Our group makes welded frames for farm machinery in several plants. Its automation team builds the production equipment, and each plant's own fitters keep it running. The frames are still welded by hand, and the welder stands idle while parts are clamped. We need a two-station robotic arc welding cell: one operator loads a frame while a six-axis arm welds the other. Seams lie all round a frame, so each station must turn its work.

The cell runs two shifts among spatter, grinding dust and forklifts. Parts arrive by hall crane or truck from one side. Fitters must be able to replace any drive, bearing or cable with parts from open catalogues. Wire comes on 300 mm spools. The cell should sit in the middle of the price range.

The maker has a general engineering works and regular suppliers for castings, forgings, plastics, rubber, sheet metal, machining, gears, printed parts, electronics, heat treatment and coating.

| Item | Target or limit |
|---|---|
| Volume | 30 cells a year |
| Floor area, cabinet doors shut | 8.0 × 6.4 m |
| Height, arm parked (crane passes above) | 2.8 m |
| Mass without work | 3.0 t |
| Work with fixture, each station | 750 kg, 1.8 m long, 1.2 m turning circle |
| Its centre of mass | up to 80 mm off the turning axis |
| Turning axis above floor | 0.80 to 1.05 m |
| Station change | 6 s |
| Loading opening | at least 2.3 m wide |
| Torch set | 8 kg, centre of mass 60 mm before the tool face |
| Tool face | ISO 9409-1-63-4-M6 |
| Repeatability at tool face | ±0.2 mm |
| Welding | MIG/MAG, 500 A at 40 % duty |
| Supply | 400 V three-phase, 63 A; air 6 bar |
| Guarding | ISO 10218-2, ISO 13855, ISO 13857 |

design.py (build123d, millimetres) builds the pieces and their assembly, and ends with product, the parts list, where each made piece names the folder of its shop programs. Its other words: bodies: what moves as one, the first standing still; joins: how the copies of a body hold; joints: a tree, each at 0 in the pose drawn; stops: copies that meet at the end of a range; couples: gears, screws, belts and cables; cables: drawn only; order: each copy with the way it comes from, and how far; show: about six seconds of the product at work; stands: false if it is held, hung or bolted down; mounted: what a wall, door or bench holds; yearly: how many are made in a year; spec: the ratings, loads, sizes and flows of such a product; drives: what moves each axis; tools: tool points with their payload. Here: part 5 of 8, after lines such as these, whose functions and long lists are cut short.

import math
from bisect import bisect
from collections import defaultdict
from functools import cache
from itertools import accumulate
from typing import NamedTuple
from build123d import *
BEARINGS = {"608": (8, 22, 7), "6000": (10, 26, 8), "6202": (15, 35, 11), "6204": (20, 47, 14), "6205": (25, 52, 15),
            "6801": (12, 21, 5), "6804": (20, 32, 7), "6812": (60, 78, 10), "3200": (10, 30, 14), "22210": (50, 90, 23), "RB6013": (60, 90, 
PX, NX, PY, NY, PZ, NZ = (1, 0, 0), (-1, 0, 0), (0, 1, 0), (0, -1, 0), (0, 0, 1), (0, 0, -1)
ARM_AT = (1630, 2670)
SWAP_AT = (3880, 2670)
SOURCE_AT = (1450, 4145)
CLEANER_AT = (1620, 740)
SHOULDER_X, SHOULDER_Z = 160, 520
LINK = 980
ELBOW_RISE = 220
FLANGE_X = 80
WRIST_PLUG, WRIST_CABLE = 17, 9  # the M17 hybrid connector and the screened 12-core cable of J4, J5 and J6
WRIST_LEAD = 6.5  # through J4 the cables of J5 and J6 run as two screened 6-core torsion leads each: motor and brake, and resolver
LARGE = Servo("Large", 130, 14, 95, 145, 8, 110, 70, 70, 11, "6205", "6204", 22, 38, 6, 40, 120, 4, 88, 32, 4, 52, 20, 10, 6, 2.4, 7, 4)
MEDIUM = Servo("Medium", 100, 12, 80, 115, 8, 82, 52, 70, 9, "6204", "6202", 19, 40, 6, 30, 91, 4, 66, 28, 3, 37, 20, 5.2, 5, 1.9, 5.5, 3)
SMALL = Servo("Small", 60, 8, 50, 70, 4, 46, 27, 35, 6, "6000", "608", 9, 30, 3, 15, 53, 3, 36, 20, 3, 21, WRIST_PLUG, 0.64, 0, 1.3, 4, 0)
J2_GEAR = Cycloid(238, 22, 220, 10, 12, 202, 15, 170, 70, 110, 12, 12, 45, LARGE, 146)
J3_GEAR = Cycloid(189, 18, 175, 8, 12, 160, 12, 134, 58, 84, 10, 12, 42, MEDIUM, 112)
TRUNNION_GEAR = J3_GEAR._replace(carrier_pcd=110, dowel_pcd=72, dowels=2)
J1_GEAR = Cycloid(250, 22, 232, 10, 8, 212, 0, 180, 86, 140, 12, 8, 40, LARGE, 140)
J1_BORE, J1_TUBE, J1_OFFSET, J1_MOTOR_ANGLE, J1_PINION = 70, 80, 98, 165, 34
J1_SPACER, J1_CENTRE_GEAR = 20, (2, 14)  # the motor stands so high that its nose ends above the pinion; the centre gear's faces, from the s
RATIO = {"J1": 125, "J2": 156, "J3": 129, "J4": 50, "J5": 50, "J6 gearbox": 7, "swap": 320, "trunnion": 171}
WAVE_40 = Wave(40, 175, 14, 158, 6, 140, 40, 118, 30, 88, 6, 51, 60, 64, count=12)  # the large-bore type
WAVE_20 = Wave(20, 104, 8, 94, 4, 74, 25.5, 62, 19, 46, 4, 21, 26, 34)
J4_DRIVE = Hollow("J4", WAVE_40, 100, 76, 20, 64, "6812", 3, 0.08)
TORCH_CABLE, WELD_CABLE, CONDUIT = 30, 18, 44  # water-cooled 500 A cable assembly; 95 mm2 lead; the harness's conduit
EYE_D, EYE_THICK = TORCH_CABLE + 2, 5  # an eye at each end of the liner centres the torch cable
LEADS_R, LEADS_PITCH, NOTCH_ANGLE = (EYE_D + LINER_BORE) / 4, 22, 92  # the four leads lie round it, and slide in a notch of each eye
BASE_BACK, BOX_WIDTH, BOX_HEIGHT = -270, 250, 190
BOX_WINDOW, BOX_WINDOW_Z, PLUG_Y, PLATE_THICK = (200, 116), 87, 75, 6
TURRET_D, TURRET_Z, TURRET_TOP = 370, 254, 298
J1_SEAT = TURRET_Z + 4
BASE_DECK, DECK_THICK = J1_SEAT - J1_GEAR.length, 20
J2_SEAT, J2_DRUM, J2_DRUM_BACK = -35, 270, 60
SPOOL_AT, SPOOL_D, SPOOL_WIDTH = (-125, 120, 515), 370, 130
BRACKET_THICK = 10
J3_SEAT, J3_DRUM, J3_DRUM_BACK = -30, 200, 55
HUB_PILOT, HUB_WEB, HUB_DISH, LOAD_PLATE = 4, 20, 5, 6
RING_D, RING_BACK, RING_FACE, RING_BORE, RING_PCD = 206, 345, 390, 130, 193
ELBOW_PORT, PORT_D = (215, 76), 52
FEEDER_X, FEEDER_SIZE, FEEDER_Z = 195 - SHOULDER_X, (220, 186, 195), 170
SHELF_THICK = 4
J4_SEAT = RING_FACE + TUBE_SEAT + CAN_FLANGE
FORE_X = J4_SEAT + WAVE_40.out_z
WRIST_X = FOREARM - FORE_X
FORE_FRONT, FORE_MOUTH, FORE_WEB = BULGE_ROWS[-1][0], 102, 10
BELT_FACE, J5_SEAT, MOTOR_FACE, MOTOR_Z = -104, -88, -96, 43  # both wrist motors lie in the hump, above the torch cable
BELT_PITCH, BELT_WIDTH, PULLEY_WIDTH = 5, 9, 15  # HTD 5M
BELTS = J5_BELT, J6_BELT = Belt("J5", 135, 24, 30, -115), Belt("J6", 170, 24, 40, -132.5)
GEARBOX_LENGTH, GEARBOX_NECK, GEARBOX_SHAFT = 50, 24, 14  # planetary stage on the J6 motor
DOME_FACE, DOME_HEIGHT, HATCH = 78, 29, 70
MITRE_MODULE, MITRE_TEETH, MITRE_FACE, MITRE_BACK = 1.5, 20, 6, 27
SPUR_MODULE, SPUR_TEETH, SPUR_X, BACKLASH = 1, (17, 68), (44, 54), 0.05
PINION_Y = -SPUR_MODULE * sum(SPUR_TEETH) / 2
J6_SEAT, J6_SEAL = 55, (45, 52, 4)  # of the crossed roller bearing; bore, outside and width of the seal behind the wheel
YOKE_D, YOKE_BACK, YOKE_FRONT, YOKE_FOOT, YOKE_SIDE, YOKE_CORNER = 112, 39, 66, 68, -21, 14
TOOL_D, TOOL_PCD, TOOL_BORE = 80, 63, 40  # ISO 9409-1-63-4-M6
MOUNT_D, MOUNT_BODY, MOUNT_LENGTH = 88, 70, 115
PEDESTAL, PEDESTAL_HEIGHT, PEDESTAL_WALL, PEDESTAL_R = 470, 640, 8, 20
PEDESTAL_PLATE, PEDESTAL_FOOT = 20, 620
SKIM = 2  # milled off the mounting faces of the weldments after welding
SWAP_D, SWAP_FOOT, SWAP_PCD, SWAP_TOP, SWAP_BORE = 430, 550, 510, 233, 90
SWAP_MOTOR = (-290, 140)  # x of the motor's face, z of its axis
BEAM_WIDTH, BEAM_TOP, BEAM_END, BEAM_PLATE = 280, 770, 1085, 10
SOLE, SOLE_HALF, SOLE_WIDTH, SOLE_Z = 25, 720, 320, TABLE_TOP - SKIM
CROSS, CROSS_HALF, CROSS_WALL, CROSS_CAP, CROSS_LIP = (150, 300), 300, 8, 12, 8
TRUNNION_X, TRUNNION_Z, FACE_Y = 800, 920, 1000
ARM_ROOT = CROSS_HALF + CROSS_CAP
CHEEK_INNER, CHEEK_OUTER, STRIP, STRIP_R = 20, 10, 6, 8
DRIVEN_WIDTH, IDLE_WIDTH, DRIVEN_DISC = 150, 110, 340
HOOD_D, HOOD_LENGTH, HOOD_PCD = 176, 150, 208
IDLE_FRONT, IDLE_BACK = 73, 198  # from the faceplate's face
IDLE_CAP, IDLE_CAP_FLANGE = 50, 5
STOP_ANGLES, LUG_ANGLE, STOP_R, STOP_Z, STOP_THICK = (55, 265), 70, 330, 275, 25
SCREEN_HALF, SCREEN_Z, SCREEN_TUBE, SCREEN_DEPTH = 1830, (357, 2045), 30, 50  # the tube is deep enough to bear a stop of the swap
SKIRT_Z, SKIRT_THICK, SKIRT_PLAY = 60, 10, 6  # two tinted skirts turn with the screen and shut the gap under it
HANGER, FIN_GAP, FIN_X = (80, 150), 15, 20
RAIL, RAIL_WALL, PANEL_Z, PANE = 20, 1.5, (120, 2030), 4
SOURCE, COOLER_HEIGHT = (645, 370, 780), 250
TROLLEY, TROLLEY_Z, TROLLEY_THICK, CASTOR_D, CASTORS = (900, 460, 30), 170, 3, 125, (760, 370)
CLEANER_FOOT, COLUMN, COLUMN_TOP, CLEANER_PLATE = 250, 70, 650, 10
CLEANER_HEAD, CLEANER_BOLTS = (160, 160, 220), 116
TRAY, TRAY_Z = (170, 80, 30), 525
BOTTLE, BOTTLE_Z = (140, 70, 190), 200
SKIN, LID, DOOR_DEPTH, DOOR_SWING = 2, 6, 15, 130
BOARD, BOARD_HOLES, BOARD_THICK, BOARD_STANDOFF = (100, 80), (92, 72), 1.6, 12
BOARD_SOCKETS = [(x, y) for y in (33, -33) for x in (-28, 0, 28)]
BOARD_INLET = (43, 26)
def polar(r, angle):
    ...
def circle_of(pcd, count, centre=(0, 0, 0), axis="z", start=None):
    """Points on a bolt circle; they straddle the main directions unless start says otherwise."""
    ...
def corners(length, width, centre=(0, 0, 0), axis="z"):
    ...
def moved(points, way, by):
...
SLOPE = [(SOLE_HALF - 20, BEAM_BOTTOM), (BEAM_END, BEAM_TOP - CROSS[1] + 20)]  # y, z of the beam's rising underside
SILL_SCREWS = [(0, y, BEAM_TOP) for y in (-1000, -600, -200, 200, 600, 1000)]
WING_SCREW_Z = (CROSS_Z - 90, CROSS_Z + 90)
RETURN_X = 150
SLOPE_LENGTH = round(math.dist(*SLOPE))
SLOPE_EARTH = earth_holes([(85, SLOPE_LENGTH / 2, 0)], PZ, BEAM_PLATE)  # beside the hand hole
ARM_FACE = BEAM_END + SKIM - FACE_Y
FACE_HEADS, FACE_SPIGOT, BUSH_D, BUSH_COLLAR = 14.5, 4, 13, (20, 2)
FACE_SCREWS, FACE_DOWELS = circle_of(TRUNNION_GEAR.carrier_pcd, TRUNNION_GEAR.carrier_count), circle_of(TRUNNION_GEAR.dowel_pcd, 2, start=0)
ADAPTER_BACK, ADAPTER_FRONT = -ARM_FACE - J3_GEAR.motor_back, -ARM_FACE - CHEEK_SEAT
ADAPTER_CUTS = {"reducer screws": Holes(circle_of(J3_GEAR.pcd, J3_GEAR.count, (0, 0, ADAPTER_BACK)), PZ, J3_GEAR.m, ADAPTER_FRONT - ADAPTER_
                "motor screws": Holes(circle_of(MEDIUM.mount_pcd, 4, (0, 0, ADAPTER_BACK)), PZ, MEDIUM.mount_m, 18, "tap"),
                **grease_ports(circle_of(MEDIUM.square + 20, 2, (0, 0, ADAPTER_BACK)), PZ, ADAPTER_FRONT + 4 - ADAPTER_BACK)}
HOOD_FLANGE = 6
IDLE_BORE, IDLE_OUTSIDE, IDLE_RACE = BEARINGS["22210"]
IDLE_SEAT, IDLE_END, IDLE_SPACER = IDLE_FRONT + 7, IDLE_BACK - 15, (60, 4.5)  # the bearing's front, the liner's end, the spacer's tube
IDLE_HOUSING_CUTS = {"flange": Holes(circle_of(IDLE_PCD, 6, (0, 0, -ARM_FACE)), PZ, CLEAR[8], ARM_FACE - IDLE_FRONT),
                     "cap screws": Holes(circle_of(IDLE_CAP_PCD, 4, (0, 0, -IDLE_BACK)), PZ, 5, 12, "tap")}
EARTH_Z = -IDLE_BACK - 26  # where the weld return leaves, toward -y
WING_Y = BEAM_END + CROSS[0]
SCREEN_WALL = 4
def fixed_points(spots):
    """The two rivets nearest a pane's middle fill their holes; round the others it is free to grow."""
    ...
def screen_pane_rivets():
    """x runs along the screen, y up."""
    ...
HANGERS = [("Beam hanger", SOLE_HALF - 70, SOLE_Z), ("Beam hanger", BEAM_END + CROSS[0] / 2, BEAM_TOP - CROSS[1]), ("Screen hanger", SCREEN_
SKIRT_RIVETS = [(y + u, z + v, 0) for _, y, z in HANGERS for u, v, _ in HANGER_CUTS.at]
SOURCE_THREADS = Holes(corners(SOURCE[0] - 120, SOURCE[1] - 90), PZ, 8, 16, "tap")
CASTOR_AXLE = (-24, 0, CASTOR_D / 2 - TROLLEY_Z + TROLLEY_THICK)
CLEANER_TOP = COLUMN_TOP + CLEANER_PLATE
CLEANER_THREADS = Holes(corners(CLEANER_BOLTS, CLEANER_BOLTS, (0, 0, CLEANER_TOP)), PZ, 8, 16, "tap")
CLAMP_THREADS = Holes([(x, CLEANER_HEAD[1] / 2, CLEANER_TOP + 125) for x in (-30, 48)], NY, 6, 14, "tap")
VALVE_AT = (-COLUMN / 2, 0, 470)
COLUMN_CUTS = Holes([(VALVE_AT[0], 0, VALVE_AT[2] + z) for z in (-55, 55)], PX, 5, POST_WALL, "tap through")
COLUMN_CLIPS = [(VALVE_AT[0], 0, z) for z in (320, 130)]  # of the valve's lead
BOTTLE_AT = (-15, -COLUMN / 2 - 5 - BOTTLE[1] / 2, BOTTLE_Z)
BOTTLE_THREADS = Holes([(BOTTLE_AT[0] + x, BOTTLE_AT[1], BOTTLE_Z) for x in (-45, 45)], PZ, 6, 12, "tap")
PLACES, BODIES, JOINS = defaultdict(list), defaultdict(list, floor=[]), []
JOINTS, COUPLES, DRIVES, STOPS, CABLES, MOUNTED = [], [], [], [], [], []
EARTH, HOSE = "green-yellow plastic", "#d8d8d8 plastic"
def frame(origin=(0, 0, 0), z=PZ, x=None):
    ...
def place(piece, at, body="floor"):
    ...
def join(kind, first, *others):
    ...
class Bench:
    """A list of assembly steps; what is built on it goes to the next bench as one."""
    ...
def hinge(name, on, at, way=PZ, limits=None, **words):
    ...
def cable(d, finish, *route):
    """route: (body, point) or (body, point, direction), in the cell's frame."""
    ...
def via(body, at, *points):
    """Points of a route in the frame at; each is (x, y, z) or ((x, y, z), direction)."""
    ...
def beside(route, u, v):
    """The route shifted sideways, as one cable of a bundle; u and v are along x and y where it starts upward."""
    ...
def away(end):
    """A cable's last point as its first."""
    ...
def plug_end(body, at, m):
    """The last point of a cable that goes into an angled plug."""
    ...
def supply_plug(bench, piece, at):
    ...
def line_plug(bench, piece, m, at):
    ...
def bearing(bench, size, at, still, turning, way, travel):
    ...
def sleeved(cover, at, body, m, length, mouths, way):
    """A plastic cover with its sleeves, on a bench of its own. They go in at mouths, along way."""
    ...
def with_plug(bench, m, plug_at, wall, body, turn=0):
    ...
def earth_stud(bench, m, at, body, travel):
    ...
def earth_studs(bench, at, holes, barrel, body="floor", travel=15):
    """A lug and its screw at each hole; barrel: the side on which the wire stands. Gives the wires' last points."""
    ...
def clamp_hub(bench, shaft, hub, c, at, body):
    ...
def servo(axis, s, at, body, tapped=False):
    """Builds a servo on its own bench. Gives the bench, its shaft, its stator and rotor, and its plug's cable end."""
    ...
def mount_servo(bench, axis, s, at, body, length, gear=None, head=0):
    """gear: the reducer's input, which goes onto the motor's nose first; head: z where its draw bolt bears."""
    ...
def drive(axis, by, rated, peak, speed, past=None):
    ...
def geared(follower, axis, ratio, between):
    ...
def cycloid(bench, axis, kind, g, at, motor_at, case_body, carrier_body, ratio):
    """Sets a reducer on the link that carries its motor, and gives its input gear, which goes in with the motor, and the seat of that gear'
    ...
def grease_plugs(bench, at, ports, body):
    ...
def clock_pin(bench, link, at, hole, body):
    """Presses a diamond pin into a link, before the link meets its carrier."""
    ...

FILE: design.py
def dowel_carrier(bench, kind, g, at, body, piece):
    carrier, holes = f"{kind} reducer carrier", carrier_dowels(g)
    join("press", f"{carrier}-{len(PLACES[carrier])}", *bench.put([place(piece, at * Pos(*p), body) for p in moved(holes.at, NZ, holes.depth)], at, PZ, 20))


def conduit_holder(bench, name, at, body, length, travel):
    bench.fit(name, at, body, PZ, travel)
    bench.screw(HOLDER_M, length, at, moved(holder_screws(name), PZ, HOLDER_FOOT), NZ, body, travel)


def bolt_hub(arm, name, g, at):
    """Screws a hub of the lower arm to its carrier."""
    plate_at = at * Pos(0, 0, g.length + HUB_WEB)
    arm.fit(f"{name} load plate", plate_at, "lower arm", PZ, 110)
    arm.screw(g.carrier_m, 45, at, moved(carrier_threads(g).at, PZ, HUB_WEB + LOAD_PLATE), NZ, "lower arm")
    if g is J2_GEAR:
        STUDS["lower arm"] = earth_stud(arm, 4, plate_at * LINK_EARTH, "lower arm", 110)
    conduit_holder(arm, "Hub conduit holder", plate_at * HUB_HOLDER[g], "lower arm", 12, 110)


def wave_unit(w, at, body, output_body, input_body):
    n = f"Strain wave {w.size}"
    return [place(f"{n} housing", at, body), place(f"{n} output", at, output_body), place(f"{n} input shaft", at, input_body)]


def hollow_drive(h, at, body, output_body):
    """Builds a hollow-shaft drive on its own bench. Gives the bench, stator and rotor, and its plug's cable end."""
    n, spin = h.name, f"{h.name} rotor"
    bench, gear = Bench(f"{n} drive"), Bench(f"{n} gear and rotor")
    can = bench.fit(f"{n} motor can", at, body)
    rings = bearing(bench, h.bearing, at * Pos(0, 0, h.back_z + 3), body, spin, PZ, 120)
    stator, _ = bench.put([place(f"{n} stator", at, body), place(f"{n} windings", at, body)], at, PZ, 120)
    unit = gear.put(wave_unit(h.wave, at, body, output_body, spin))
    shaft = gear.fit(f"{n} rotor shaft", at, spin, NZ, 30)
    gear.fit("Set screw", at * frame(hub_screw(h).at[0], PX), spin, PZ, 50)
    rotor = gear.fit(f"{n} rotor", at, spin, NZ, 90)
    bench.put(gear, at, PZ, 140)
    _, disc = bench.put([place(f"{n} brake", at, body), place(f"{n} brake disc", at, spin)], at, NZ, 40)
    _, sensor = bench.put([place(f"{n} resolver", at, body), place(f"{n} resolver rotor", at, spin)], at, NZ, 20)
    plug_at = at * frame(hollow_plug_at(h), NZ, PY)
    screws = circle_of(hollow_pcd(h), 3, (0, 0, h.cap_z))
    bench.put(with_plug(sleeved(f"{n} motor cap", at, body, 3, round(h.tail_z - h.cap_z), screws, PZ), WRIST_PLUG, plug_at, HOLLOW_CAP_FLOOR, body, 30), at, NZ, 165)
    bench.screw(3, 40, at, screws, PZ, body)
    join("press", can, rings[0])
    join("press", shaft, rings[1], unit[2])
    join("glue", can, stator)
    join("glue", shaft, rotor, disc, sensor)  # retaining compound
    hinge(spin, body, at)
    geared(spin, n, -RATIO[n], [unit[2], unit[1]])
    r = hollow_pcd(h) / 2
    ends = [(colour, h.stack_z - 5) for colour in ("black rubber",) * 3 + (EARTH,)]  # three phases and the stator's earth
    ends += [("red rubber", h.brake_z + 6), ("blue rubber", h.brake_z + 6)] + [("grey rubber", h.tail_z + 4)] * 2  # brake, resolver
    for (u, v, _), (colour, z) in zip(circle_of(2.7, len(ends)), ends):
        cable(1, colour, *via(body, at, ((r + u, v, h.cap_z + PLUG_STUD), PZ), ((r + u, v, z), PZ)))
    return bench, [stator, rotor], plug_end(body, plug_at, WRIST_PLUG)


ARM = Pos(*ARM_AT, PEDESTAL_HEIGHT)
SHOULDER = ARM * Pos(SHOULDER_X, 0, SHOULDER_Z)
ELBOW = SHOULDER * Pos(0, 0, LINK)
FORE = ELBOW * Pos(FORE_X, 0, ELBOW_RISE)
WRIST = FORE * Pos(WRIST_X, 0, 0)
J6_INPUT = WRIST * frame((0, PINION_Y, 0), NY, PX) * Rot(0, 0, 180 / MITRE_TEETH)
SWAP = Pos(*SWAP_AT, 0)
LEADS = {}  # the last point of the cable to each motor and to each of the cabinet's sockets
STUDS = {}  # the last points of the earth wires to the machines' frames
PORTS = {}  # the last points of the cables to the inside and to the outside of each connector on the arm and the positioner


def lay_out_pedestal(cell):
    bench, at = Bench("pedestal"), Pos(*ARM_AT, 0)
    foot = bench.fit("Pedestal foot", at)
    shells = [bench.fit("Pedestal shell", at * Rot(0, 0, turn), "floor", NY, 50) for turn in (0, 180)]
    top = bench.fit("Pedestal top", ARM * Pos(0, 0, -PEDESTAL_PLATE), "floor", PZ, 50)
    join("weld", shells[0], shells[1], foot, top)  # MAG, ground flush
    join("weld", shells[1], foot, top)
    join("press", top, *bench.put([place("Dowel", ARM * Pos(x, y, -12)) for x, y, _ in BASE_CUTS["dowels"].at], ARM, PZ, 30))
    STUDS["pedestal"], = earth_studs(bench, ARM * Pos(0, 0, -PEDESTAL_PLATE), PEDESTAL_TOP_CUTS["earth stud"], NX)
    cell.put(bench, at, PZ, 50)
    MOUNTED.append(foot)


def lay_out_shoulder(arm):
    """Base, turret and lower arm, with the J1 and J2 drives."""
    clock_pin(arm, arm.fit("Base", ARM), ARM, BASE_CUTS["carrier pin"], "floor")
    turret, turn = Bench("turret"), (*polar(1, J1_MOTOR_ANGLE), 0)
    turret.fit("Turret", ARM, "turret")
    at, spacer_at = ARM * frame((0, 0, J1_SEAT), NZ, turn), ARM * frame(J1_MOTOR_AT, PZ, (-turn[1], turn[0], 0))
    case, _ = turret.put([place("J1 reducer case", at, "turret"), place("J1 reducer carrier", ARM * frame((0, 0, J1_SEAT), NZ, PX))], at, PZ, 80)
    turret.screw(J1_GEAR.m, 40, at, case_holes(J1_GEAR), NZ, "turret")
    for axis in ("J1", "J2"):
        grease_plugs(turret, ARM, TURRET_CUTS[f"{axis} grease ports"], "turret")
    join("press", "Turret-1", turret.fit("Harness seal", ARM * Pos(0, 0, TURRET_TOP - SEAL_THICK - 2), "turret", PZ, 25))
    conduit_holder(turret, "Turret conduit holder", ARM * TURRET_HOLDER, "turret", 16, 80)
    STUDS["turret"], = earth_studs(turret, ARM, TURRET_CUTS["earth stud"], NY, "turret")
    arm.put(turret, ARM, PZ, 120)
    grease_plugs(arm, ARM, BASE_CUTS["grease ports"], "floor")
    arm.screw(J1_GEAR.carrier_m, 40, ARM, J1_CARRIER_SCREWS, PZ)
    STUDS["base"], = earth_studs(arm, ARM, BASE_CUTS["earth stud"], NX)
    arm.fit("J1 motor spacer", spacer_at, "turret", PZ, 20)
    motor_at = spacer_at * Pos(0, 0, J1_SPACER)
    pinion = place("J1 reducer input gear", motor_at, "J1 rotor")
    _, by, LEADS["J1"] = mount_servo(arm, "J1", LARGE, motor_at, "turret", 30 + J1_SPACER, pinion, gear_ends(J1_GEAR)[1])
    hinge("J1", "floor", ARM, PZ, (-185, 185), moves="turret")
    geared("J1 rotor", "J1", RATIO["J1"], [pinion, case])
    drive("J1", by, 1060, 2600, 200)

    at, motor_at = SHOULDER * frame((0, J2_SEAT, 0), NY, PX), SHOULDER * frame((0, J2_MOTOR_Y, 0), PY, NZ)
    pinion = cycloid(arm, "J2", "J2", J2_GEAR, at, motor_at, "turret", "lower arm", -RATIO["J2"])
    arm.screw(J2_GEAR.m, 40, at, case_holes(J2_GEAR), NZ, "turret")
    _, by, LEADS["J2"] = mount_servo(arm, "J2", LARGE, motor_at, "turret", 30, *pinion)
    link = Bench("lower arm")
    casting = link.fit("Lower arm", SHOULDER, "lower arm")
    for hub in LINK_HUBS:
        clock_pin(link, casting, SHOULDER, hub_cuts(*hub)["pin"], "lower arm")
    arm.put(link, SHOULDER, NY, 150)
    bolt_hub(arm, "Shoulder", J2_GEAR, at)
    hinge("J2", "turret", SHOULDER * Pos(0, J2_SEAT, 0), PY, (-95, 155), moves="lower arm")
    drive("J2", by, 1320, 3300, 175)

    plate, at = Bench("connector plate"), ARM * frame((BASE_BACK, 0, BOX_WINDOW_Z), NX, PY)
    plate.fit("Connector plate", at)
    spots = {name: at * Pos(*p, PLATE_THICK) for name, p in BASE_PLUGS.items()}
    PORTS["weld"], PORTS["motors"] = supply_plug(plate, "Weld terminal", spots["weld"] * Rot(0, 0, 90)), supply_plug(plate, "Arm motor connector", spots["motors"] * Rot(0, 0, 215))
    plate.fit("Plug nut M40", spots["motors"] * Pos(0, 0, -PLATE_THICK - NUT_THICK), "floor", NZ, 15)
    PORTS["data"] = line_plug(plate, "Arm data connector", 25, spots["data"])
    PORTS.update({name: line_plug(plate, "Feeder connector" if name == "control" else "Hose coupling", m, spots[name]) for name, m in HOSES.items()})
    STUDS["plate"] = earth_studs(plate, at, PLATE_CUTS["earth studs"], PX)
    inner = [at * frame((x, y, 0), NZ) for x, y, _ in corners(*BOARD_HOLES)]
    plate.put([place("Standoff", p) for p in inner], at, NZ, 10)
    board_at = at * frame((0, 0, -BOARD_STANDOFF), NZ, PX)
    plate.fit("Resolver board", board_at, "floor", PZ, 20)
    plate.screw(3, 6, board_at, corners(*BOARD_HOLES, (0, 0, BOARD_THICK)), NZ)
    arm.put(plate, at, PZ, 50)
    arm.screw(5, 12, at, corners(BOX_WINDOW[0] + 24, BOX_WINDOW[1] + 24, (0, 0, PLATE_THICK)), NZ)

def lay_out_elbow(arm):
    """Elbow with the J3 and J4 drives."""
    elbow = Bench("elbow")
    elbow.fit("Elbow", ELBOW, "elbow")
    at, motor_at = ELBOW * frame((0, J3_SEAT, 0), NY, PX), ELBOW * frame((0, J3_MOTOR_Y, 0), PY, PX)
    pinion = cycloid(elbow, "J3", "J3", J3_GEAR, at, motor_at, "elbow", "lower arm", RATIO["J3"])
    elbow.screw(J3_GEAR.m, 30, at, case_holes(J3_GEAR), NZ, "elbow")
    _, by, LEADS["J3"] = mount_servo(elbow, "J3", MEDIUM, motor_at, "elbow", 25, *pinion)
    grease_plugs(elbow, ELBOW, ELBOW_CUTS["grease ports"], "elbow")
    arm.put(elbow, ELBOW, PY, 60)
    bolt_hub(arm, "Elbow", J3_GEAR, at)
    hinge("J3", "lower arm", ELBOW * Pos(0, J3_SEAT, 0), PY, (-228, 85), moves="elbow")
    drive("J3", by, 570, 1400, 190)

    at = ELBOW * frame((RING_FACE, 0, ELBOW_RISE), PX, NZ)
    arm.fit("J4 tube", at, "elbow", PZ, 30)
    arm.screw(6, 20, at, TUBE_CUTS["flange"].at, NZ, "elbow")
    at = ELBOW * frame((J4_SEAT, 0, ELBOW_RISE), PX, NZ)
    motor, by, LEADS["J4"] = hollow_drive(J4_DRIVE, at, "elbow", "forearm")
    arm.put(motor, at, PZ, 190)
    arm.screw(WAVE_40.m, 35, at, circle_of(WAVE_40.pcd, WAVE_40.count, (0, 0, WAVE_40.thick)), NZ, "elbow")
    hinge("J4", "elbow", at, PZ, (-165, 165), moves="forearm")
    drive("J4", by, 76, 200, 430)


def on_belt(b, y, way, turn=0):
    """A frame on a wrist motor's axis; its x runs along the belt."""
    x, z = polar(1, turn - b.slant)
    return FORE * frame((b.motor_x, y, MOTOR_Z), way, (x, 0, z))


def lay_out_forearm(arm):
    """Forearm with its liner and both wrist motors. Gives the shafts that take the belts' small pulleys."""
    forearm, liner, at = arm.fit("Forearm", FORE, "forearm", PX, 30), Bench("liner"), FORE * frame(z=PX, x=NZ)
    arm.screw(WAVE_40.out_m, 20, FORE, moved(FORE_CUTS["J4 screws"].at, PX, FORE_WEB), NX, "forearm")
    join("glue", liner.fit("Liner bush", at, "forearm"), liner.fit("J4 liner", at, "forearm", NZ, 20), forearm)  # epoxy
    arm.put(liner, FORE, PX, 380)
    join("press", forearm, arm.fit("Cable guide", FORE * frame((FORE_FRONT - GUIDE_THICK - 1, 0, 0), PX, PY), "forearm", PZ, 25))
    motor, shaft, by, LEADS["J5"] = servo("J5", SMALL, on_belt(J5_BELT, MOTOR_FACE, PY, -90), "forearm", tapped=True)
    arm.put(motor, FORE, PY, SMALL.top + 90)
    drive("J5", by, 25, 56, 430)
    gearmotor, at = Bench("J6 gear motor"), on_belt(J6_BELT, MOTOR_FACE + GEARBOX_LENGTH, PY)
    _, sun, carrier = gearmotor.put([place("J6 gearbox case", at, "forearm"), place("J6 gearbox input", at, "J6 rotor"), place("J6 gearbox output", at, "J6 gearbox")])
    nose, by, LEADS["J6"] = mount_servo(gearmotor, "J6", SMALL, at, "forearm", 16)
    clamp_hub(gearmotor, nose, sun, GEARBOX_CLAMP, at, "J6 rotor")
    arm.put(gearmotor, FORE, PY, SMALL.top + 110)
    hinge("J6 gearbox", "forearm", at * Pos(0, 0, -GEARBOX_LENGTH))
    geared("J6 rotor", "J6 gearbox", RATIO["J6 gearbox"], [sun, carrier])
    drive("J6", by, 17, 45, 630, past="J5")
    slots = [p for b in BELTS for p in motor_screws(b, b.motor_x)]
    arm.put([place("Washer", FORE * frame(p, NY), "forearm") for p in slots], FORE, NY, 5)
    arm.screw(SMALL.mount_m, 16, FORE, moved(slots, NY, WASHER), PY, "forearm")  # tightened while a spring balance holds the belt taut
    arm.put(sleeved("Motor dome", FORE * frame((HUMP_MIDDLE, DOME_FACE, MOTOR_Z), PY, PX), "forearm", 4, COVER_BOSS, corners(*DOME_HOLES), PZ), FORE, PY, 30)
    arm.screw(4, 14, FORE, moved(DOME_SCREWS, PY, COVER_BOSS), NY, "forearm")
    return shaft, carrier


def pinned_mitre(bench, shaft, at, body):
    gear = bench.fit("Mitre gear", at, body, NZ, 20)
    join("press", shaft, gear, bench.fit("Cross pin", at * frame((-MITRE_PIN[1] / 2, 0, CROSS_HOLE.at[0][2]), PX), body, PZ, 30))
    return gear


def lay_out_yoke():
    """The wrist with the mitre and spur gears of J6, on its own bench. Gives the bench and the shaft that takes the J6 pulley."""
    bench, counter, cross = Bench("wrist"), Bench("J6 pinion shaft"), Bench("J6 drive shaft")
    yoke = bench.fit("Wrist yoke", WRIST, "wrist")
    at = WRIST * frame((0, PINION_Y, 0), PX, NY)
    pinion = counter.fit("J6 pinion", at, "J6 pinion")
    pair = bearing(counter, "3200", at * Pos(0, 0, MITRE_BACK), "wrist", "J6 pinion", NZ, 35)
    driven = pinned_mitre(counter, pinion, at, "J6 pinion")
    bench.put(counter, at, NZ, 100)
    hinge("J6 pinion", "wrist", at * Pos(0, 0, MITRE_BACK))
    shaft = cross.fit("J6 drive shaft", J6_INPUT, "J6 input")
    driver = pinned_mitre(cross, shaft, J6_INPUT, "J6 input")
    inner = bearing(cross, "6804", J6_INPUT * Pos(0, 0, PINION_Y - J5_FACE - BEARINGS["6804"][2]), "wrist", "J6 input", PZ, 100)
    bench.put(cross, J6_INPUT, PZ, 30)
    hinge("J6 input", "wrist", J6_INPUT * Pos(0, 0, MITRE_BACK - 4))
    at = WRIST * frame(z=PX, x=PZ)
    seal = bench.fit("J6 seal", at * Pos(0, 0, YOKE_BACK), "wrist", PZ, 40)
    spindle = bench.fit("J6 spindle", at, "flange", PZ, 40)
    rings = bearing(bench, "RB6013", at * Pos(0, 0, J6_SEAT), "wrist", "flange", PZ, 20)
    bench.fit("Wrist cap", at, "wrist", PZ, 10)
    bench.screw(4, 16, at, WRIST_CAP_CUTS["screws"].at, NZ, "wrist")
    hinge("J6", "wrist", at * Pos(0, 0, J6_SEAT), PZ, (-350, 350), moves="flange")
    join("press", yoke, pair[0], inner[0], seal)
    for seat, ring in ((pinion, pair[1]), (driver, inner[1]), (spindle, rings[1])):
        join("press", seat, ring)
    COUPLES.append({"follows": "J6 pinion", "drive": "J6", "ratio": -SPUR_TEETH[1] / SPUR_TEETH[0], "between": [pinion, spindle]})
    COUPLES.append({"follows": "J6 input", "drive": "J6 pinion", "ratio": -1, "between": [driver, driven]})
    return bench, shaft


def lay_out_wrist(arm):
    """J5 reducer, wrist, both belts and the tool flange."""
    j5_motor, j6_motor = lay_out_forearm(arm)
    at = WRIST * frame((0, J5_SEAT, 0), PY, PX)
    unit = arm.put(wave_unit(WAVE_20, at, "forearm", "wrist", "J5 input"), at, PZ, 60)
    arm.screw(WAVE_20.m, 16, at, circle_of(WAVE_20.pcd, WAVE_20.count, (0, 0, WAVE_20.thick)), NZ, "forearm")
    hinge("J5", "forearm", at, PZ, (-115, 140), moves="wrist")
    hinge("J5 input", "forearm", at)
    geared("J5 input", "J5", -RATIO["J5"], [unit[2], unit[1]])
    arm.put([place("Locating pin", WRIST * frame(p, PY), "wrist") for p in YOKE_CUTS["J5 pins"].at], WRIST, PY, 10)
    wrist, j6_shaft = lay_out_yoke()
    arm.put(wrist, WRIST, PY, 90)
    arm.screw(WAVE_20.out_m, 16, WRIST, moved(YOKE_CUTS["J5 screws"].at, PY, YOKE_FLOOR), NY, "wrist", travel=60)
    join("press", "Wrist yoke-1", *(arm.fit(f"End cap {d}", WRIST * frame(p, way), "wrist", PZ, 10) for d, p, way in zip(END_CAPS, ((0, YOKE_SIDE, 0), PINION_MOUTH), (PY, NX))))
    outer = bearing(arm, "6801", J6_INPUT * Pos(0, 0, DRIVE_SHAFT_SEAT), "J5 input", "J6 input", PZ, 30)
    arm.steer(key := place("Drive shaft key", J6_INPUT, "J6 input"), J6_INPUT, (2.5, 0, 0), (0, 0, 20))
    join("press", j6_shaft, outer[1], key)

    def belt(b, name, small, large, follows):
        loop = arm.put(place(name, FORE * frame((b.motor_x, b.y - PULLEY_WIDTH / 2, MOTOR_Z), NY, (WRIST_X - b.motor_x, 0, -MOTOR_Z)), "forearm"), in_place="wound")
        COUPLES.append({"follows": follows, "drive": f"{b.name} input", "between": [small, large], "belt": loop})

    small = arm.fit("Motor pulley", at := on_belt(J5_BELT, J5_BELT.y, NY, -90), "J5 rotor", PZ, 35)
    clamp_hub(arm, j5_motor, small, J5_CLAMP, at, "J5 rotor")
    large = arm.fit("Wrist pulley", at := WRIST * frame((0, J5_BELT.y, 0), NY, PX), "J5 input", PZ, 40)
    arm.fit("Set screw", at * frame((WAVE_20.end / 2 + SET_SCREW, 0, PULLEY_WIDTH / 2), PX), "J5 input", PZ, 50)
    join("press", unit[2], large)
    belt(J5_BELT, "Timing belt", small, large, "J5 rotor")
    small = arm.fit("J6 motor pulley", at := on_belt(J6_BELT, J6_BELT.y, NY), "J6 gearbox", PZ, 35)
    clamp_hub(arm, j6_motor, small, J6_CLAMP, at, "J6 gearbox")
    large = arm.fit("J6 wrist pulley", at := J6_INPUT * Pos(0, 0, DRIVE_PULLEY), "J6 input", PZ, 25)
    arm.fit("Pulley washer", at := at * Pos(0, 0, PULLEY_WIDTH - PULLEY_RECESS), "J6 input", PZ, 10)
    arm.screw(DRIVE_THREAD.d, 10, at, [(0, 0, PENNY[2])], NZ, "J6 input")
    belt(J6_BELT, "J6 timing belt", small, large, "J6 gearbox")
    arm.put(sleeved("Belt cover", FORE * BELT_COVER_LIE.inverse(), "forearm", 4, COVER_BOSS, BELT_COVER_HOLES, NY), FORE, NY, 60)
    arm.screw(4, 14, FORE, moved(BELT_COVER_SCREWS, NY, COVER_BOSS), PY, "forearm", travel=60)

    at = WRIST * frame((SPINDLE_FACE, 0, 0), PX, PZ)
    arm.fit("Tool flange", at, "flange", PZ, 15)
    arm.screw(4, 16, at, moved(TOOL_CUTS["heads"].at, NZ, TOOL_HEADS), NZ, "flange")
    at *= Pos(0, 0, TOOL_THICK)
    arm.fit("Torch mount", at, "flange", PZ, 15)
    arm.screw(6, 50, at, circle_of(TOOL_PCD, 4, (0, 0, MOUNT_GRIP)), NZ, "flange", travel=MOUNT_LENGTH + 20)


def lay_out_welding_gear(cell):
    bracket = Bench("feeder bracket")
    join("weld", bracket.fit("Feeder saddle", ELBOW, "elbow"), bracket.fit("Feeder shelf", ELBOW, "elbow", PZ, 20))  # MAG stitches
    cell.put(bracket, ELBOW, PZ, 250)
    cell.screw(8, 16, ELBOW, moved(SADDLE_SCREWS, PZ, SHELF_THICK), NZ, "elbow")
    at = ELBOW * Pos(FEEDER_X, 0, FEEDER_Z)
    feeder = Bench("feeder")
    feeder.put([place(f"Feeder {part}", at, "elbow") for part in ("case", "rolls", "inlet")])
    feeder.screw(6, 16, at, moved(ROLL_THREADS.at, NY, 6), PY, "elbow", travel=130)
    feeder.fit("Feeder lid", at, "elbow", PZ, 200)
    feeder.screw(4, 10, at, moved(LID_THREADS.at, PZ, 3), NZ, "elbow")
    cell.put(feeder, at, PZ, 200)
    cell.screw(6, 16, ELBOW, moved(FEEDER_SCREWS, PZ, 5), NZ, "elbow", FEEDER_SIZE[2] + 20)
    cell.put([place("Nut M6", ELBOW * frame(p, NZ), "elbow") for p in moved(FEEDER_SCREWS, NZ, SHELF_THICK)], ELBOW, NZ, 12)
    spool, at = Bench("spool holder"), ARM * frame(SPOOL_AT, PY, PX)
    spool.fit("Spool bracket", ARM, "turret")
    spool.put([place("Spool cover", at, "turret"), place("Wire spool", at, "turret")], at, PZ, 80)
    spool.screw(8, 25, ARM, SPOOL_SCREWS, PY, "turret")
    cell.steer(spool, ARM, (0, 0, 15), (0, 250, 0))
    cell.screw(8, 25, ARM, moved(SPOOL_FOOT_SCREWS, PZ, BRACKET_THICK), NZ, "turret")


def lay_out_arm_cables():
    on_turret = via("turret", PLACES["Turret conduit holder"][0], holder_ring("Turret conduit holder"))
    in_shoulder, in_elbow = (via("lower arm", at, holder_ring("Hub conduit holder")) for at in PLACES["Hub conduit holder"])
    shoulder_loop = via("turret", ARM, (-12, -64, 358)) + on_turret + via("turret", ARM, (5, -228, 338), (100, -262, 385)) + via("lower arm", SHOULDER, (0, -238, -48)) + in_shoulder
    inside = via("lower arm", SHOULDER, (0, -164, 100), (-2, -166, 300), (-3, -159, 650), (-4, -148, 854), (-27, -140, 919))
    elbow_loop = away(in_elbow) + via("lower arm", ELBOW, (50, -228, 5)) + via("elbow", ELBOW, (160, -205, 5), (212, -125, 58), ((ELBOW_PORT[0], -50, ELBOW_PORT[1]), PY))
    trunk, tap = shoulder_loop + inside + elbow_loop, (-120, 85, 70)
    cable(CONDUIT, "grey plastic", *shoulder_loop)
    cable(CONDUIT, "grey plastic", *elbow_loop)
    cable(4, EARTH, *away(STUDS["turret"]), *beside(shoulder_loop[1:], *polar(WELD_CABLE / 2 + 2, LINES["J2"][1])), *STUDS["lower arm"])  # the other links have their motors' earth wires
    mains, to_base, to_pedestal = STUDS["plate"]
    cable(EARTH_WIRE, EARTH, *away(PORTS["motors"][0]), *via("floor", ARM, ((BASE_BACK + 60, 54, 72), (0, -0.5, -1))), *mains)
    cable(EARTH_WIRE, EARTH, *away(to_base), *via("floor", ARM, (-90, -25, 70)), *STUDS["base"])
    cable(EARTH_WIRE, EARTH, *away(to_pedestal), *STUDS["pedestal"])

    def through_base(port, side, u, v):
        """A free loop in the base: the lines take the twist of J1 over 0.8 m."""
        loop = [tap, (12, 120, 74), (103, 100, 73), (116, 37, 51), (53, -8, 58)]
        return (away(PORTS[port][0]) + via("floor", ARM, *[(x + u / 2, side * (y + u / 2), z + v) for x, y, z in loop], ((u, v, BASE_DECK - DECK_THICK - 10), PZ))
                + via("turret", ARM, ((u, v, TURRET_TOP - SEAL_THICK - 4), PZ), ((u, v, TURRET_TOP + 5), PZ)))

    def harness(name, finish, *rest, along=trunk):
        d, angle = LINES[name]
        start = through_base(*((name, -1) if name in HOSES else ("motors", 1)), *polar(LINES_R, angle))
        cable(d, finish, *start, *beside(along, *polar((WELD_CABLE + d) / 2, angle)), *rest)

    px, pz = ELBOW_PORT
    harness("J1", "orange rubber", *via("turret", ARM, (-32, -19, 369), (-75, -58, 458), (-95, -56, 502)), *LEADS["J1"], along=[])
    harness("J2", "orange rubber", *via("turret", ARM, (28, 55, 355), (80, 125, 350), (150, 205, 400)), *LEADS["J2"], along=[])
    harness("J3", "black rubber", *via("elbow", ELBOW, ((px - 10, 55, pz - 10), PY), (150, 105, 35), (85, 190, 5)), *LEADS["J3"])
    harness("J4", "black rubber", *via("elbow", ELBOW, (257, 2, 113), (297, 38, 135), (347, 57, 169)), *LEADS["J4"])

    rear_eye, front_eye = J4_SEAT + J4_DRIVE.cap_z - EYE_THICK, FORE_WEB + EYE_THICK
    bow = [((245, -7, 71), (-4, 5, -11)), ((307, 13, 107), (-5, 9, 0)), ((329, 19, 196), (-5, 3, 4))]

    def in_row(points, k):
        """Each point is the middle of a row of leads, and the step from one lead to the next."""
        return [tuple(Vector(middle) + Vector(step) * k) for middle, step in points]

    def through_j4(name, side, *to_motor):
        """The cable parts into its two leads in the holder at the elbow's hub, and from there they twist freely.
        As J4 turns they wind round the torch cable between the liner's eyes, and draw the length for it from their bow in the elbow."""
        parting, (body, plug, way) = len(shoulder_loop + inside) + 1, *LEADS[name]
        harness(name, "black rubber", along=trunk[:parting])
        start = CABLES[-1]["through"][-1]
        for k in about(1):
            y, z = polar(LEADS_R, (side + k) * LEADS_PITCH)
            cable(WRIST_LEAD, "black rubber", start, *beside(trunk, *polar(CONDUIT / 2 - 5, LINES[name][1] + k * LEADS_PITCH))[parting:],
                  *via("elbow", ELBOW, *in_row(bow, side + k), ((rear_eye, y, ELBOW_RISE + z), PX)), *via("forearm", FORE, ((front_eye, y, z), PX), *in_row(to_motor, k)),
                  (body, *in_row([(plug, to_motor[-1][1])], k), way))

    through_j4("J5", -1, ((57, 21, -17), (0, 3, 7)), ((118, 33, -27), (0, 8, 1)))
    through_j4("J6", 1, ((59, 21, -2), (0, 0, 7)), ((98, 25, 8), (0, 0, 8)), ((121, 73, 40), (0, 0, 8)))
    rear = FEEDER_X - FEEDER_SIZE[0]
    to_feeder = trunk + via("elbow", ELBOW, ((px + 4, 55, pz + 6), PY), (160, 122, 105), (-120, 128, 135), (rear - 85, 108, 180), ((rear - 16, FEEDER_SOCKET_Y, ELBOW_RISE), PX))
    cable(WELD_CABLE, "black rubber", *through_base("weld", -1, 0, 0), *to_feeder)
    for name in HOSES:
        harness(name, "grey rubber" if name == "control" else "black rubber", along=to_feeder)
    # The torch cable holds wire, current, gas, water and the sensor's lead. J5 shortens its way by 45 at most: it bows in the open wrist, and slides back into its bow at the feeder.
    # It keeps a radius of three diameters to 100 degrees of J5, which is the working limit that is set with this torch; beyond lies the bare arm's range
    cable(TORCH_CABLE, "dark grey rubber", *via("elbow", ELBOW, ((FEEDER_X + 18, 0, ELBOW_RISE), PX), ((190, 38, ELBOW_RISE - 8), PX), ((RING_BACK - 15, 0, ELBOW_RISE), PX), ((rear_eye, 0, ELBOW_RISE), PX)),
          *via("forearm", FORE, ((FORE_WEB, 0, 0), PX), ((J6_BELT.motor_x + 15, 0, -5), PX), ((FORE_FRONT, 0, -5), PX)),
          *via("wrist", WRIST, ((YOKE_BACK, 0, 0), PX)), *via("flange", WRIST, ((FLANGE_X + MOUNT_SOCKET, 0, 0), PX)))
    # The wire conduit stands in a free bow behind the arm, long enough for the whole range of J2 and J3
    cable(7, "grey plastic", *via("turret", ARM, ((SPOOL_AT[0], SPOOL_AT[1] + SPOOL_WIDTH / 2, SPOOL_AT[2] + SPOOL_D / 2 + 20), PZ)),
          *via("lower arm", SHOULDER, (-470, 170, 470), (-900, 120, 730), (-930, 50, 1140)), *via("elbow", ELBOW, (-560, -10, 270), ((rear - 46, -30, ELBOW_RISE + 10), PX)))
    face = BASE_BACK + BOARD_STANDOFF + BOARD_THICK
    taps = [(tap[0] + u / 2, tap[1] + u / 2, tap[2] + v) for u, v in (polar(LINES_R, LINES[f"J{k}"][1]) for k in range(1, 7))]
    for branch, (y, z) in zip(taps, BOARD_SOCKETS):  # the resolver pairs branch off the hybrid cables where these leave their loop
        cable(3, "grey rubber", *via("floor", ARM, ((face + 3, y, BOX_WINDOW_Z + z), PX), (face + 55, (y + PLUG_Y) / 2, BOX_WINDOW_Z + z / 2), (branch, PX)))
    cable(8, "grey rubber", *away(PORTS["data"][0]), *via("floor", ARM, (taps[0], PX)))  # a tap on the same pairs, for the motion monitor
    for z in (-2, 2):  # the board's supply and data line
        cable(4, "black rubber", *away(PORTS["data"][0]), *via("floor", ARM, ((BASE_BACK + 50, PLUG_Y - 14, BOX_WINDOW_Z - 5 + 2 * z), (0, -0.5, 1)), ((face + 3, BOARD_INLET[0], BOX_WINDOW_Z + BOARD_INLET[1] + z), NX)))


def weld_hanger(bench, under, at, piece, y, z):
    join("weld", under, bench.fit(piece, at * frame((0, y, z), PX, PY), "H-frame", NY, 30))  # MAG


def lay_out_frame():
    """The H-frame as one weldment; all seams are MAG fillets."""
    bench, body = Bench("H-frame"), "H-frame"
    sole = bench.fit("Beam sole", SWAP * Pos(0, 0, SOLE_Z), body)
    ribs = bench.put([place("Beam rib", SWAP * frame((0, y + BEAM_PLATE / 2, 0), NY, PX), body) for y in (-350, 350)], SWAP, PZ, 50)
    halves = [SWAP * Rot(0, 0, turn) for turn in (0, 180)]
    sides = [bench.fit("Beam side", at * frame((BEAM_WIDTH / 2 - BEAM_PLATE, 0, 0), PX, PY), body, PZ, 100) for at in halves]
    join("weld", sole, *ribs, *sides)
    rise = math.degrees(math.atan2(SLOPE[1][1] - SLOPE[0][1], SLOPE[1][0] - SLOPE[0][0]))
    for at in halves:
        slope = bench.fit("Beam slope", at * Pos(0, *SLOPE[0]) * Rot(rise, 0, 0) * Pos(0, -1, 0.4), body, PZ, 480)
        join("weld", slope, *sides)
    join("weld", bench.fit("Beam top", SWAP * Pos(0, 0, BEAM_TOP - BEAM_PLATE), body, PZ, 30), *sides)
    join("weld", sole, bench.fit("Stop lug", SWAP * Rot(0, 0, LUG_ANGLE) * frame(z=NY, x=PX), body, NY, 30))
    for at in halves:
        middle = BEAM_END + CROSS[0] / 2
        cross = bench.fit("Crosshead", at * Pos(0, middle, CROSS_Z), body, PY, 50)
        join("weld", cross, *sides)
        for under, hanger in zip((sole, cross), HANGERS):
            weld_hanger(bench, under, at, *hanger)
        for side in (1, -1):
            gusset = bench.put(place("Corner gusset", at * frame((side * BEAM_WIDTH / 2, BEAM_END, BEAM_TOP - 30 + BEAM_PLATE * (side > 0)), (0, 0, -side), (side, 0, 0)), body), at, (side, -1, 0), 80)
            join("weld", cross, gusset)
    for at in halves:
        for kind, width, sign in (("Driven", DRIVEN_WIDTH, 1), ("Idle", IDLE_WIDTH, -1)):
            def layer(start, thick):  # a plate that lies from start to start + thick outside the beam's end
                return at * frame((0, sign * (BEAM_END + start + thick * (sign > 0)), 0), NY, PX)
            between = width - CHEEK_INNER - CHEEK_OUTER
            cap = bench.fit("Crosshead cap", at * frame((CROSS_HALF, sign * (BEAM_END + CROSS[0] / 2), CROSS_Z), PX, PY), body, PZ, 30)
            join("weld", cap, f"Crosshead-{1 + (halves.index(at) + (sign < 0)) % 2}")
            inner = bench.fit(f"{kind} inner cheek", layer(0, CHEEK_INNER), body, PX, 30)
            strips = [bench.fit(f"{kind} {which} strip", layer(CHEEK_INNER, between), body, (0, 0, -sign), 150) for which in ("upper", "lower")]
            outer = bench.fit(f"{kind} outer cheek", layer(width - CHEEK_OUTER, CHEEK_OUTER), body, (0, 0, -sign), 80)
            for plate in (inner, outer):
                join("weld", plate, cap, *strips)
    STUDS["H-frame"], = earth_studs(bench, PLACES["Beam slope"][0], SLOPE_EARTH, NX, body)
    return bench

def lay_out_station(cell, number, at):
    """The driven and the idle trunnion of one station."""
    axis, body = f"trunnion {number}", "H-frame"
    driven = at * frame((TRUNNION_X, FACE_Y, TRUNNION_Z), NY, PX)
    seat, motor_at = driven * Pos(0, 0, -ARM_FACE), driven * frame((0, 0, ADAPTER_BACK), NZ, NX)
    cell.fit("Motor adapter", driven, body, NZ, 150)
    pinion = cycloid(cell, axis, "Trunnion", TRUNNION_GEAR, seat, motor_at, body, f"faceplate {number}", -RATIO["trunnion"])
    cell.screw(J3_GEAR.m, 55, seat, case_holes(J3_GEAR), NZ, body, travel=300)
    _, by, lead = mount_servo(cell, axis, MEDIUM, motor_at, body, 25, *pinion)
    grease_plugs(cell, driven, ADAPTER_CUTS["grease ports"], body)
    hood_at = driven * frame((0, 0, SKIM - ARM_FACE - DRIVEN_WIDTH), NZ, PX)
    cell.put(sleeved("Motor hood", hood_at, body, 6, HOOD_FLANGE, circle_of(HOOD_PCD, 4, start=0), PZ), hood_at, PZ, 120)
    cell.screw(6, 16, hood_at, circle_of(HOOD_PCD, 4, (0, 0, HOOD_FLANGE), start=0), NZ, body)
    hinge(axis, body, seat, PZ, (-185, 185), moves=f"faceplate {number}")
    drive(axis, by, 740, 1800, 120)

    idle, spin, spindle = at * frame((TRUNNION_X, -FACE_Y, TRUNNION_Z), PY, (-0.5, 0, math.sqrt(0.75))), f"idle faceplate {number}", Bench(f"idle spindle {number}")
    join("glue", spindle.fit("Idle housing", idle, body), spindle.fit("Idle liner", idle, body, PZ, 120))  # epoxy
    cell.put(spindle, idle, PZ, 140)
    cell.screw(8, 30, idle, moved(IDLE_HOUSING_CUTS["flange"].at, PZ, ARM_FACE - IDLE_FRONT), NZ, body, travel=300)
    axle = Bench(f"idle shaft {number}")
    shaft = axle.fit("Idle shaft", idle, spin)
    join("press", shaft, bearing(axle, "22210", idle * Pos(0, 0, -IDLE_SEAT - IDLE_RACE), body, spin, NZ, 120)[1])
    axle.fit("Idle spacer", idle, spin, NZ, 100)
    cell.put(axle, idle, PZ, 140)
    cell.put([place("Earth coupling pin", idle, spin), place("Earth coupling brush", idle, body)], idle, NZ, 50)
    cell.put(sleeved("Idle cap", idle, body, 5, IDLE_CAP_FLANGE, IDLE_HOUSING_CUTS["cap screws"].at, NZ), idle, NZ, 60)
    cell.screw(5, 14, idle, moved(IDLE_HOUSING_CUTS["cap screws"].at, NZ, IDLE_CAP_FLANGE), PZ, body)
    hinge(spin, body, idle * Pos(0, 0, -IDLE_SEAT))
    floors, turning = moved(FACE_SCREWS, NZ, FACE_HEADS), f"faceplate {number}"
    dowel_carrier(cell, "Trunnion", TRUNNION_GEAR, seat, turning, "Ceramic dowel")
    cell.fit("Faceplate insulator", driven, turning, PZ, 25)
    for plate_at, turning, collar, length in ((driven, turning, BUSH_COLLAR[1], 35), (idle, spin, 0, 25)):
        cell.fit("Faceplate", plate_at, turning, PZ, 20)
        if collar:
            cell.put([place("Insulating bush", plate_at * Pos(*p), turning) for p in floors], plate_at, PZ, 30)
        cell.put([place("Washer M10", plate_at * Pos(*p), turning) for p in moved(floors, PZ, collar)], plate_at, PZ, 20)
        cell.screw(J3_GEAR.carrier_m, length, plate_at, moved(floors, PZ, collar + 2), NZ, turning, travel=300)

    side, middle = (1 if number == 1 else -1), BEAM_END + CROSS[0] / 2
    def up_the_swap(x, z):
        return (via("floor", SWAP, ((side * x, SWAP_BOX_BACK, SWAP_WAY + z), NY), ((side * x, 48, SWAP_WAY + z), NY), ((side * x, z, SWAP_WAY + 48), PZ))
                + via(body, SWAP, ((side * x, z, BEAM_BOTTOM + 10), PZ)))

    def along_the_beam(port, x, z, end):
        return away(PORTS[port][0]) + up_the_swap(x, z) + via(body, at, (x, end * 300, 540), ((x, end * (BEAM_END - 10), CROSS_Z), (0, end, 0)))

    if number == 1:  # the frame's earth wire leaves the beam by a hand hole
        hole = via(body, PLACES["Beam slope"][0], ((35, SLOPE_LENGTH / 2, BEAM_PLATE), NZ), ((35, SLOPE_LENGTH / 2, -8), NZ))
        cable(EARTH_WIRE, EARTH, *away(STUDS["box"][1]), *up_the_swap(0, 19), *via(body, at, (15, 300, 520), (35, 740, 520)), *hole, *STUDS["H-frame"])
    cable(9, "orange rubber", *along_the_beam("swap motors", 9, 12, 1), *via(body, at, (110, middle, CROSS_Z), ((ARM_ROOT, middle, CROSS_Z), PX), (560, middle, 720), (712, middle + 15, 880),
                                                     ((TRUNNION_X - 70, WING_Y + 5, TRUNNION_Z), PY), ((TRUNNION_X - 70, WING_Y + 55, TRUNNION_Z), PY)), *lead)
    y = EARTH_Z - FACE_Y
    conduit = via(body, at, ((RETURN_X, -middle, CROSS_Z - CROSS[1] / 2 - 2), NZ), (215, -middle - 8, 402), (345, y + 22, 418), (415, y, 520), (600, y, 760)) + via(body, idle, ((0, -67, EARTH_Z), PY))
    cable(WELD_CABLE, "black rubber", *along_the_beam("swap weld", -10, -6, -1), *via(body, at, (75, -middle, CROSS_Z - 30)), *conduit, *via(body, idle, ((0, -40, EARTH_Z), PY)))
    cable(CONDUIT, "grey plastic", *conduit)


def rivet_on(bench, pane, rivet, at, spots, body):
    """Lays a pane, whose outer face is z = 0 of the frame at, and sets its blind rivets."""
    sheet = bench.fit(pane, at, body, NZ, 30)
    rivets = bench.put([place(rivet, at * frame(p, NZ), body) for p in spots], at, NZ, 15)
    join("stake", sheet, *(rivets[spots.index(p)] for p in fixed_points(spots)))


def lay_out_screen(cell):
    bench, body, h = Bench("screen"), "H-frame", SCREEN_TUBE / 2
    sill = bench.fit("Screen sill", SWAP * frame((0, -WING_Y, BEAM_TOP + h), PY, PZ), body)
    bars = [sill]
    for at in (SWAP, SWAP * Rot(0, 0, 180)):
        jamb = bench.put(place("Screen jamb", at * frame((0, WING_Y + h, SCREEN_Z[0]), PZ, PY), body), at, PY, 30)
        bottom = bench.put(place("Screen bottom rail", at * frame((0, WING_Y + 2 * h, SCREEN_Z[0] + h), PY, PZ), body), at, PY, 30)
        side = bench.put(place("Screen side rail", at * frame((0, SCREEN_HALF - h, SCREEN_Z[0]), PZ, PY), body), at, PY, 30)
        join("weld", jamb, sill, bottom)  # MAG, ground flush
        join("weld", bottom, side)
        weld_hanger(bench, bottom, at, *HANGERS[-1])
        bars += [jamb, side]
    top = bench.put(place("Screen top rail", SWAP * frame((0, -SCREEN_HALF, SCREEN_Z[1] - h), PY, PZ), body), SWAP, PZ, 30)
    join("weld", top, bars[2], bars[4])
    rivet_on(bench, "Screen pane", "Screen rivet", SWAP * frame((-SCREEN_DEPTH / 2 - PANE, 0, 0), PX, PY), screen_pane_rivets(), body)
    cell.put(bench, SWAP, PZ, 500)
    cell.screw(8, 12, SWAP, moved(SILL_SCREWS, PZ, SCREEN_WALL), NZ, body, SCREEN_TUBE + 16, (100, 0, 0))
    for at in (SWAP, SWAP * Rot(0, 0, 180)):
        cell.screw(8, 12, at, [(0, WING_Y + SCREEN_WALL, z) for z in WING_SCREW_Z], NY, body, SCREEN_TUBE + 16)
        rivet_on(cell, "Screen skirt", "Skirt rivet", at * frame((-SKIRT_THICK, 0, 0), PX, PY), SKIRT_RIVETS, body)


def lay_out_positioner(cell):
    bed = cell.fit("Bed", SWAP, "floor", PZ, 50)
    MOUNTED.append(bed)
    MOUNTED.extend(cell.put([place("Floor sill", SWAP * Rot(0, 0, turn)) for turn in (0, 180)], SWAP, PZ, 50))
    stops = [SWAP * Rot(0, 0, angle) * frame(z=NY, x=PX) for angle in STOP_ANGLES]
    arms = [at * frame((SWITCH_AT[0], SWITCH_Z, side * STOP_THICK / 2), PY, (-side, 0, 0)) for at, side in zip(stops, (-1, 1))]
    for at, arm_at in zip(stops, arms):
        join("weld", cell.put(place("Stop bracket", at), SWAP, PZ, 50), bed, cell.fit("Switch arm", arm_at, "floor", PY, 30))  # MAG
    join("weld", bed, *(cell.fit("Bed fin", SWAP * Rot(0, 0, turn) * frame((FIN_X, 0, 0), PX, PY), "floor", PX, 30) for turn in (0, 180)))  # MAG
    motor_at = SWAP * frame((SWAP_MOTOR[0], 0, SWAP_MOTOR[1]), NX, PY)
    _, table = cell.put([place("Swap reducer case", SWAP), place("Swap reducer table", SWAP, "H-frame")], SWAP, PZ, 300)
    pinion = place("Swap reducer input shaft", motor_at, "swap rotor")
    cell.screw(16, 50, SWAP, moved(BED_CUTS.at, PZ, SWAP_FLANGE), NZ)
    _, by, lead = mount_servo(cell, "swap", LARGE, motor_at, "floor", 30, pinion, SWAP_INPUT_HEAD)
    for (name, (p, out, m)), piece in zip(SWAP_PLUGS.items(), ("Servo lead connector", "Signal connector", "Signal connector")):
        PORTS[name] = line_plug(cell, piece, m, SWAP * frame(p, out))
    STUDS["box"] = earth_studs(cell, SWAP, SWAP_EARTH["box"], NZ, travel=120)
    (on_case,), (on_bed,) = earth_studs(cell, SWAP, SWAP_EARTH["case"], PZ), earth_studs(cell, SWAP, SWAP_EARTH["bed"], PX)
    lid, lid_at = Bench("junction box lid"), SWAP * SWAP_LID.location
    lid.fit("Junction box lid", lid_at)
    for (name, (p, m)), piece in zip(SWAP_LID_PLUGS.items(), ("Positioner motor connector", "Weld terminal", "Positioner data connector")):
        at = lid_at * Pos(*p, PLATE_THICK)
        PORTS[name] = line_plug(lid, piece, m, at) if name == "swap data" else supply_plug(lid, piece, at)
        lid.fit(f"Plug nut M{m}", lid_at * Pos(*p, -NUT_THICK), "floor", NZ, 15)
    on_lid, = earth_studs(lid, lid_at, SWAP_EARTH["lid"], NY)
    cell.put(lid, lid_at, PZ, 30)
    cell.screw(5, 14, lid_at, moved(SWAP_LID_SCREWS, PZ, PLATE_THICK), NZ)
    for end in (STUDS["box"][0], on_lid):
        cable(EARTH_WIRE, EARTH, *away(PORTS["swap motors"][0]), *end)
    cable(EARTH_WIRE, EARTH, *away(on_case), *on_bed)
    cable(11, "orange rubber", *away(PORTS["swap lead"][1]), *via("floor", SWAP, (-300, 250, 125), (-490, 130, 135)), *lead)
    for d, a, b in ((6, "swap lead", "swap motors"), (4, "swap lead", "swap data"), (3, "switch 1", "swap data"), (3, "switch 2", "swap data"), (4, "swap motors", "swap data")):  # cores in the junction box
        cable(d, "black rubber", *away(PORTS[a][0]), *PORTS[b][0])
    for at, arm_at, side, way_round, port in zip(stops, arms, (-1, 1), ((), range(265, 400, 25)), ("switch 1", "switch 2")):
        cell.fit("Buffer", at * frame((STOP_R, STOP_Z, side * STOP_THICK / 2), (0, 0, side)), "floor", PZ, 45)
        cell.fit("Station switch", switch_at := arm_at * Pos(*SWITCH_THREAD.at[0]), "floor", PZ, 45)
        cable(4, "black rubber", *via("floor", switch_at, ((0, 0, -SWITCH_TAIL), NZ)),
              *via("floor", SWAP, *[(*polar(SWAP_FOOT / 2 - 8, a), SWAP_WAY + 10) for a in way_round]), *PORTS[port][1])
    join("press", table, *cell.put([place("Dowel", SWAP * Pos(x, y, z - 12), "H-frame") for x, y, z in TABLE_DOWELS], SWAP, PZ, 30))
    cell.put(lay_out_frame(), SWAP, PZ, 120)
    cell.screw(16, 50, SWAP, moved(TABLE_BOLTS, PZ, SOLE - SKIM), NZ, "H-frame")
    hinge("swap", "floor", SWAP * Pos(0, 0, SWAP_TOP), PZ, (-5, 185), moves="H-frame")
    geared("swap rotor", "swap", RATIO["swap"], [pinion, table])
    drive("swap", by, 2400, 6000, 50)
    for number in (1, 2):
        lay_out_station(cell, number, SWAP * Rot(0, 0, 180 * (number - 1)))
    lay_out_screen(cell)


def lay_out_source(cell):
    bench, at = Bench("trolley"), Pos(*SOURCE_AT, TROLLEY_Z)
    length, width, _ = SOURCE
    bench.fit("Trolley deck", at * Rot(180, 0, 0))
    for x, y, _ in corners(*CASTORS):
        fork_at = at * Pos(x, y, -TROLLEY_THICK) * Rot(0, 0, 180 * (x < 0))
        bench.put([place("Castor fork", fork_at), place("Castor wheel", fork_at * frame(CASTOR_AXLE, PY))], at, NZ, 50)
    bench.screw(12, 20, at, corners(*CASTORS), NZ)
    parts = [place(f"Power source {part}", at) for part in ("case", "panel", "filler")]
    for turn in (0, 180):
        side_at = at * Rot(0, 0, turn) * frame((0, 3 - width / 2, 0), NY, PX)
        parts += [place("Power source side", side_at), *(place("Power source latch", side_at * Pos(x, COOLER_HEIGHT - 35, 3)) for x in (-175, 175))]
    bench.put(parts, at, PZ, 50)
    bench.screw(8, 16, at, moved(SOURCE_THREADS.at, NZ, TROLLEY_THICK), PZ)
    cell.put(bench, at, PY, 400)


def lay_out_cleaner(cell):
    bench, at = Bench("cleaner"), Pos(*CLEANER_AT, 0)
    foot = bench.fit("Cleaner foot", at)
    column = bench.fit("Cleaner column", at, "floor", PZ, 30)
    plate = bench.fit("Cleaner plate", at * Pos(0, 0, COLUMN_TOP), "floor", PZ, 30)
    pan = bench.fit("Cleaner tray", at * Pos(TRAY[0] / 2 + 5, COLUMN / 2 + TRAY[1] / 2, TRAY_Z), "floor", PY, 30)
    join("weld", column, foot, plate, pan, bench.fit("Bottle shelf", at, "floor", NY, 30))  # MAG
    bench.put([place("Cleaner head", at), place("Cleaner tools", at)], at, PZ, 200)
    bench.screw(6, 55, at, moved(CLAMP_THREADS.at, PY, 44), NY)
    bench.screw(8, 20, at, moved(CLEANER_THREADS.at, NZ, CLEANER_PLATE), PZ)
    bench.fit("Air valve", at, "floor", NX, 80)
    bench.screw(5, 10, at, moved(COLUMN_CUTS.at, NX, 5), PX)
    join("glue", column, *bench.put([place("Cable clip", at * frame(p, NX, NZ)) for p in COLUMN_CLIPS], at, NX, 120))
    bench.put(place("Spray bottle", at), at, PX, 200)
    bench.screw(6, 10, at, moved(BOTTLE_THREADS.at, NZ, SKIN), PZ)
    cell.put(bench, at, PZ, 50)
    MOUNTED.append(foot)
    (x, _, z), side = VALVE_AT, -CLEANER_HEAD[0] / 2
    cable(8, HOSE, *via("floor", at, ((x - 28, 5, z + 24), PZ), (side - 45, 5, COLUMN_TOP - 10), ((side, 5, CLEANER_TOP + 45), PX)))  # air
    x, y, z = BOTTLE_AT
    cable(6, HOSE, *via("floor", at, ((x + 30, y, z + BOTTLE[2]), PZ), (x + 30, y - 35, COLUMN_TOP), ((x + 30, 12 - CLEANER_HEAD[1] / 2, CLEANER_TOP + 45), PY)))  # anti-spatter
